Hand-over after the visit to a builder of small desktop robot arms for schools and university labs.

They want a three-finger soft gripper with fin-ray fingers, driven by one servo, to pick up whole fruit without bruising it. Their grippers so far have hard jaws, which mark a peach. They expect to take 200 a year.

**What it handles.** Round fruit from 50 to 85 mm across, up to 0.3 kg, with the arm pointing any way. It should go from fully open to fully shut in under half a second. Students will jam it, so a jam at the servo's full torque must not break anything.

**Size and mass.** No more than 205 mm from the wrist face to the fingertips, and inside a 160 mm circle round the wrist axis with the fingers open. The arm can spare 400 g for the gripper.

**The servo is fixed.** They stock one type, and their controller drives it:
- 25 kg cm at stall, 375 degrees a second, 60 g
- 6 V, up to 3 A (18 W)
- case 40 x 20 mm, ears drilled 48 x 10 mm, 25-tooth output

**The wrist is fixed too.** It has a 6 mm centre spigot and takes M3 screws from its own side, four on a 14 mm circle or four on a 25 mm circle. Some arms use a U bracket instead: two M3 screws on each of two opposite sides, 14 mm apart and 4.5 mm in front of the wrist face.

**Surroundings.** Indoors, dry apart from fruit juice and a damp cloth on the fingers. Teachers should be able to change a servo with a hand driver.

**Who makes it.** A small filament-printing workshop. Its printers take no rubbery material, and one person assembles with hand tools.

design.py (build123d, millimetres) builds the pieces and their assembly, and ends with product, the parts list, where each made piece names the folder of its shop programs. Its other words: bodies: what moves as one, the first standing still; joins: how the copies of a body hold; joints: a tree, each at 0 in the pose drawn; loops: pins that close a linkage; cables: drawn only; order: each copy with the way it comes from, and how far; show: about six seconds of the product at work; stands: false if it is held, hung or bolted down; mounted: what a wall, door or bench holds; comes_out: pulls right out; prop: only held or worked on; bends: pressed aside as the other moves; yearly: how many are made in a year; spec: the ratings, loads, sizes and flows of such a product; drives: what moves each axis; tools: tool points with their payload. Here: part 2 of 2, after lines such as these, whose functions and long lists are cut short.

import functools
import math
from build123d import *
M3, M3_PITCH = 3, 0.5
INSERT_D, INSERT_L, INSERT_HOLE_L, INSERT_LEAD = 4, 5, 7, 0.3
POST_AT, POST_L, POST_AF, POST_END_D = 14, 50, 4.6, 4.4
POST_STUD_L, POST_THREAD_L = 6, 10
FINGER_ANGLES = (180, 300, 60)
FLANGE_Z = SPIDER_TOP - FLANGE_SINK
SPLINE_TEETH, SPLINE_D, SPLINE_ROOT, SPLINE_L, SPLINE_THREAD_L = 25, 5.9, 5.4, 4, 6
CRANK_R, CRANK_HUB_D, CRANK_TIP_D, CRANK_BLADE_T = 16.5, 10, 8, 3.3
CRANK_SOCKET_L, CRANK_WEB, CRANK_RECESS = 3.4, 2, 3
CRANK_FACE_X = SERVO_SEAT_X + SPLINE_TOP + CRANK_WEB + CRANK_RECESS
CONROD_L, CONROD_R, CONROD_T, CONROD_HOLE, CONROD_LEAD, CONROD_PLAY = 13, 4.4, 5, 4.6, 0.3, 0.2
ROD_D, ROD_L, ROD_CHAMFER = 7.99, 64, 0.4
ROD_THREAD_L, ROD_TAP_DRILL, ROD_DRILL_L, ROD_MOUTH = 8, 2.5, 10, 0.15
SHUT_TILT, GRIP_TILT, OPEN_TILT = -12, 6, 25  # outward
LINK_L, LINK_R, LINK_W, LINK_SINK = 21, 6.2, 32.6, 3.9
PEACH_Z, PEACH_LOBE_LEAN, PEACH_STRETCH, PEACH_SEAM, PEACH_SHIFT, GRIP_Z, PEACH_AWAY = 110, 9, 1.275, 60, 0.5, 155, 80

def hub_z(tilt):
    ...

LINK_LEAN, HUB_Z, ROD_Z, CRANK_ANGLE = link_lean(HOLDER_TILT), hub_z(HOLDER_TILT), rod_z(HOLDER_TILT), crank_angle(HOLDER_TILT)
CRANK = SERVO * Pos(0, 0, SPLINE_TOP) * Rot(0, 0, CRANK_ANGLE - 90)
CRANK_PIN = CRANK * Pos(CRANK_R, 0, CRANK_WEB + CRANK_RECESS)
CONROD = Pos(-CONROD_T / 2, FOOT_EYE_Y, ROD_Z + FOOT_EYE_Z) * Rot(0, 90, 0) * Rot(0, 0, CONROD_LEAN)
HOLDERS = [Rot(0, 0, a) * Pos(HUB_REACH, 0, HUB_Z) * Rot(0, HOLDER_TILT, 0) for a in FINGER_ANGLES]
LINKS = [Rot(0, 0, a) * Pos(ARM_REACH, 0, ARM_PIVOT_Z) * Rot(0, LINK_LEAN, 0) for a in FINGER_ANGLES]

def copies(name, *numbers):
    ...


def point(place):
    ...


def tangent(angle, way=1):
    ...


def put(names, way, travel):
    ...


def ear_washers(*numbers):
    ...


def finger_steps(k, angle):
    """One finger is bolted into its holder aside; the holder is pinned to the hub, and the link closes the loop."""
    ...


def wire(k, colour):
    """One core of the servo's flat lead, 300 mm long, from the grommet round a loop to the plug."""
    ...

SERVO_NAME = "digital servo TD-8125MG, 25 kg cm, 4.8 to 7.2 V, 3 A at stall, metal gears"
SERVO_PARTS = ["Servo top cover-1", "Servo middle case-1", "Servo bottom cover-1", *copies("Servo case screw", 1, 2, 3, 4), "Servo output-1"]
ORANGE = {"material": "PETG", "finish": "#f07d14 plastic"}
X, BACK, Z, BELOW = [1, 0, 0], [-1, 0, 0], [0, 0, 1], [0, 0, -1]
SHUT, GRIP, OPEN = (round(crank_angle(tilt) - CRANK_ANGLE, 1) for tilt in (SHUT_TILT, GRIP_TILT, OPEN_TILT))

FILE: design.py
BASE_INSERTS, SPIDER_INSERTS, HUB_INSERTS = copies("Insert", 1, 2, *range(5, 17), 24, 25), copies("Insert", 3, 4, *range(17, 21)), copies("Insert", 21, 22, 23)


def tapped(start, end):
    return {"male": False, "d": M3, "pitch": M3_PITCH, "from": start, "to": end}


product = {
    "name": "Three-finger fin-ray servo gripper",
    "yearly": 200,
    "pieces": {
        "Base": {"folder": "base", **ORANGE},
        "Cover": {"folder": "cover", **ORANGE},
        "Spider": {"folder": "spider", **ORANGE},
        "Hub": {"folder": "hub", **ORANGE},
        "Foot": {"folder": "foot", **ORANGE},
        "Connecting rod": {"folder": "connecting_rod", **ORANGE},
        "Holder": {"folder": "holder", **ORANGE},
        "Link": {"folder": "link", **ORANGE},
        "Finger": {"folder": "finger", "material": "TPU", "finish": "#1565d8 plastic"},
        "Guide rod": {"folder": "guide_rod", "material": "hardened shaft steel", "finish": "steel",
                      "threads": [tapped([0, 0, 0], [0, 0, ROD_THREAD_L]), tapped([0, 0, ROD_L], [0, 0, ROD_L - ROD_THREAD_L])]},
        "Rod flange": {"folder": "rod_flange", "material": "aluminium 5052-H32", "finish": "aluminium"},
        "Crank sleeve": {"folder": "crank_sleeve", "material": "brass C360", "finish": "brass"},
        "Foot sleeve": {"folder": "foot_sleeve", "material": "brass C360", "finish": "brass"},
        "Post": {"bought": "hexagon brass standoff M3 x 50 + 6, male and female", "material": "brass C360", "finish": "brass",
                 "threads": [{**tapped([0, 0, 0], [0, 0, -POST_STUD_L]), "male": True}, tapped([0, 0, POST_L], [0, 0, POST_L - POST_THREAD_L])]},
        "Linear bush": {"bought": "flanged plain bush in LMK8UU size, bronze with graphite plugs", "material": "bronze", "finish": "brass", "grams": 43},
        "Servo top cover": {"bought": SERVO_NAME, "material": "PA6", "finish": "black plastic", "grams": 20},
        "Servo middle case": {"bought": SERVO_NAME, "material": "aluminium 6061-T6", "finish": "#b81e3c paint", "grams": 31},
        "Servo bottom cover": {"bought": SERVO_NAME, "material": "PA6", "finish": "black plastic", "grams": 5},
        "Servo case screw": {"bought": SERVO_NAME, "material": "steel", "finish": "steel", "grams": 0.5},
        "Servo output": {"bought": SERVO_NAME, "material": "steel", "finish": "steel", "grams": 2, "threads": [tapped([0, 0, 0], [0, 0, -SPLINE_THREAD_L])]},
        # Lead and plug come fitted to the servo; the plug is listed by itself
        "Plug": {"bought": "JR servo plug, 3 pins at 2.54 mm, 3 A", "material": "PA6", "finish": "black plastic", "grams": 0.6},
        "Crank arm": {"bought": "aluminium servo arm 25T, M3 at 16.5 mm", "material": "aluminium 6061-T6", "finish": "black paint", "grams": 2,
                      "threads": [tapped([CRANK_R, 0, CRANK_WEB + CRANK_RECESS], [CRANK_R, 0, CRANK_WEB + CRANK_RECESS - CRANK_BLADE_T])]},
        "Arm screw": {"bought": "ISO7380 M3x6"},
        **{f"Screw M3x{length}": {"bought": f"ISO4762 M3x{length}", "finish": "stainless steel"} for length in (8, 14, 16, 25, 30)},
        "Nut": {"bought": "ISO4032 M3"},
        "Locknut": {"bought": "ISO10511 M3"},
        "Washer": {"bought": "ISO7089 M3"},
        "Insert": {"bought": f"INSERT M3x{INSERT_L}"},
        "Peach": {"bought": "peach, 85 mm", "material": "fruit", "finish": "#ee8570 plastic", "grams": 280, "prop": True},
    },
    "bodies": {
        "frame": ["Base-1"],
        "crank": ["Servo output-1", "Crank arm-1", "Arm screw-1", "Crank sleeve-1", "Washer-13", "Screw M3x14-1"],
        "connecting rod": ["Connecting rod-1"],
        "fruit": ["Peach-1"],
        "slider": ["Guide rod-1", "Rod flange-1", "Hub-1", *HUB_INSERTS, *copies("Screw M3x8", *range(9, 14)),
                   "Foot-1", "Washer-14", "Foot sleeve-1", "Screw M3x16-5", "Locknut-16"],
        **{f"finger {n}": [f"Holder-{n}", f"Finger-{n}", f"Screw M3x25-{n}", *copies("Screw M3x30", 2 * n - 1, 2 * n), *copies("Locknut", n, 2 * n + 2, 2 * n + 3)] for n in (1, 2, 3)},
        **{f"link {n}": [f"Link-{n}", *copies("Screw M3x30", 2 * n + 5, 2 * n + 6), *copies("Locknut", 2 * n + 8, 2 * n + 9)] for n in (1, 2, 3)},
    },
    # All screws that have no locknut, and the posts' studs, are set with removable thread locker
    # Screws that bear on a print through a washer are tightened to 0.25 N m: 420 N, or 14 MPa under the washer.
    "joins": [*[[insert, piece, "press"] for piece, inserts in (("Base-1", BASE_INSERTS), ("Spider-1", SPIDER_INSERTS), ("Hub-1", HUB_INSERTS)) for insert in inserts],
              *[[f"Nut-{n}", "Base-1", "snap"] for n in (1, 2, 3, 4)]],
    "joints": [
        # The host limits the servo's angle. Some degrees past open the foot lands flat on the linear bush; past shut the connecting rod lands on the base.
        {"name": "servo", "type": "hinge", "on": "frame", "moves": "crank", "at": point(CRANK), "axis": X, "range": [SHUT, OPEN]},
        {"name": "crank pin", "type": "hinge", "on": "crank", "moves": "connecting rod", "at": point(CRANK_PIN * Pos(0, 0, -CRANK_FACE_X)), "axis": X},
        {"name": "slider", "type": "slide", "on": "frame", "moves": "slider", "at": [0, 0, FLANGE_Z], "axis": Z,
         "range": [round(hub_z(tilt) - HUB_Z, 2) for tilt in (SHUT_TILT, OPEN_TILT)]},
        *[{"name": f"finger {k + 1}", "type": "hinge", "on": "slider", "moves": f"finger {k + 1}", "at": point(HOLDERS[k]), "axis": tangent(a)} for k, a in enumerate(FINGER_ANGLES)],
        *[{"name": f"link {k + 1}", "type": "hinge", "on": "frame", "moves": f"link {k + 1}", "at": point(LINKS[k]), "axis": tangent(a)} for k, a in enumerate(FINGER_ANGLES)],
        # Only the fingers hold the fruit; it comes and goes along the gripper's axis
        {"name": "fruit", "type": "slide", "on": "frame", "moves": "fruit", "at": [0, 0, GRIP_Z], "axis": Z, "range": [0, PEACH_AWAY], "comes_out": True},
    ],
    "bends": [[f"Finger-{n}", "Peach-1"] for n in (1, 2, 3)],
    "loops": [
        {"between": ["connecting rod", "slider"], "at": point(CONROD * Pos(0, 0, CONROD_T / 2)), "axis": X},
        *[{"between": [f"link {k + 1}", f"finger {k + 1}"], "at": point(LINKS[k] * Pos(0, 0, LINK_L)), "axis": tangent(a)} for k, a in enumerate(FINGER_ANGLES)],
    ],
    # The servo is sold by its stall torque; a third of that is taken as what it holds for long.
    # 300 g are held three times over with 5 N a finger, which is 40 N on the slider and, with the bush's friction, 0.75 N m.
    "drives": [{"joint": "servo", "by": ["Servo top cover-1", "Servo output-1"], "rated": 0.8, "peak": 2.45, "speed": 375, "brake": False}],
    "tools": [{"on": "Hub-1", "at": [0, 0, GRIP_Z], "payload_kg": 0.3}],
    # Supply: one rail of 6 V, 3 A at stall, from the host through the plug: brown is ground, red is supply.
    # Signal: orange, a pulse of 0.5 to 2.5 ms at 50 Hz. The motor's bridge and the potentiometer on the shaft are inside the servo.
    # There is no brake, force sensor or stop button: the fingers' own spring sets the grip, and the host stops the gripper by cutting the rail.
    # Holding at the rated torque takes 1 A; the aluminium middle case sheds the motor's 2 W. The linkage bears a stall, the motor only for seconds:
    # the host's rail needs a breaker that opens when more than 1.2 A flow for 2 s.
    "cables": [wire(-1, "#5a3220 plastic"), wire(0, "#c0281e plastic"), wire(1, "#e8821e plastic")],
    "order": [
        {"put": ["Base-1"]},
        put(BASE_INSERTS[:2], BACK, 10), put(BASE_INSERTS[2:6], Z, 10), put(BASE_INSERTS[6:14], BELOW, 10), put(BASE_INSERTS[14:], X, 10), put(copies("Nut", 1, 2, 3, 4), Z, 12),
        put(copies("Post", 1, 2), Z, 10),
        put(SERVO_PARTS, BACK, 30), {"put": ["Plug-1"], "from": Z, "travel": 10},
        *ear_washers(1, 2), put(copies("Screw M3x8", 1, 2), BACK, 35),
        put("Crank arm-1", X, 45), put("Arm screw-1", X, 40),
        {"group": "foot", "steps": [{"put": ["Foot-1"]}, put("Guide rod-1", Z, 20), put("Washer-14", BELOW, 5), put("Screw M3x8-13", BELOW, 15),
                                    put("Locknut-16", BACK, 10), put("Connecting rod-1", [0, 1, 0], 15), put("Foot sleeve-1", X, 20), put("Screw M3x16-5", X, 25),
                                    put("Crank sleeve-1", BACK, 15)]},
        put("@foot", X, 35), put("Washer-13", X, 20), put("Screw M3x14-1", X, 35),
        put(copies("Post", 3, 4), Z, 60),
        {"group": "spider", "steps": [{"put": ["Spider-1"]}, put(SPIDER_INSERTS[:2], BACK, 20), put(SPIDER_INSERTS[2:], Z, 10), put("Linear bush-1", Z, 30),
                                      put(copies("Screw M3x8", 5, 6, 7, 8), Z, 20),
                                      put(copies("Washer", 5, 6, 7, 8), BELOW, 10), put(copies("Washer", 9, 10, 11, 12), Z, 10)]},
        put("@spider", Z, 55), put(copies("Screw M3x16", 1, 2, 3, 4), Z, 25),
        *ear_washers(3, 4), put(copies("Screw M3x8", 3, 4), BACK, 40),
        {"group": "hub", "steps": [{"put": ["Hub-1"]}, put(HUB_INSERTS, Z, 10), put("Rod flange-1", Z, 10), put(copies("Screw M3x8", 9, 10, 11), Z, 15)]},
        put("@hub", Z, 20),
        *[step for k, a in enumerate(FINGER_ANGLES) for step in finger_steps(k, a)],
        put("Screw M3x8-12", Z, 100),  # the links have turned the hub into line, and the round rod needs no clocking
        put("Cover-1", X, 45), put(copies("Washer", 15, 16), X, 10), put(copies("Screw M3x8", 14, 15), X, 20),
        put("Peach-1", Z, 100),
    ],
    "show": [
        {"move": {"servo": OPEN}, "seconds": 0.6},
        {"move": {"fruit": PEACH_AWAY}, "seconds": 0.8},
        {"move": {"servo": SHUT}, "seconds": 1.2},
        {"move": {"servo": OPEN}, "seconds": 1.2},
        {"move": {"fruit": 0}, "seconds": 1},
        {"move": {"servo": round(GRIP / 2, 1)}, "seconds": 1.4},
    ],
    "stands": False,
    "mounted": ["Base-1"],
    "spec": {"grams": 365, "volts": 6, "watts": 18, "mates": [["Base-1", "PCD 14"], ["Base-1", "PCD 25"]],
             # 8 N at the middle of each finger is 60 N on the slider and 1.1 N m at the servo, for a short while; 280 N is 1.3 times a stall.
             "work": [{"drive": "servo", "by": "motor", "out": "slider", "travel": 15.5, "newtons": 60, "rated": 2450}],
             "loads": [{"on": "Hub-1", "newtons": 280, "way": Z}]},
}
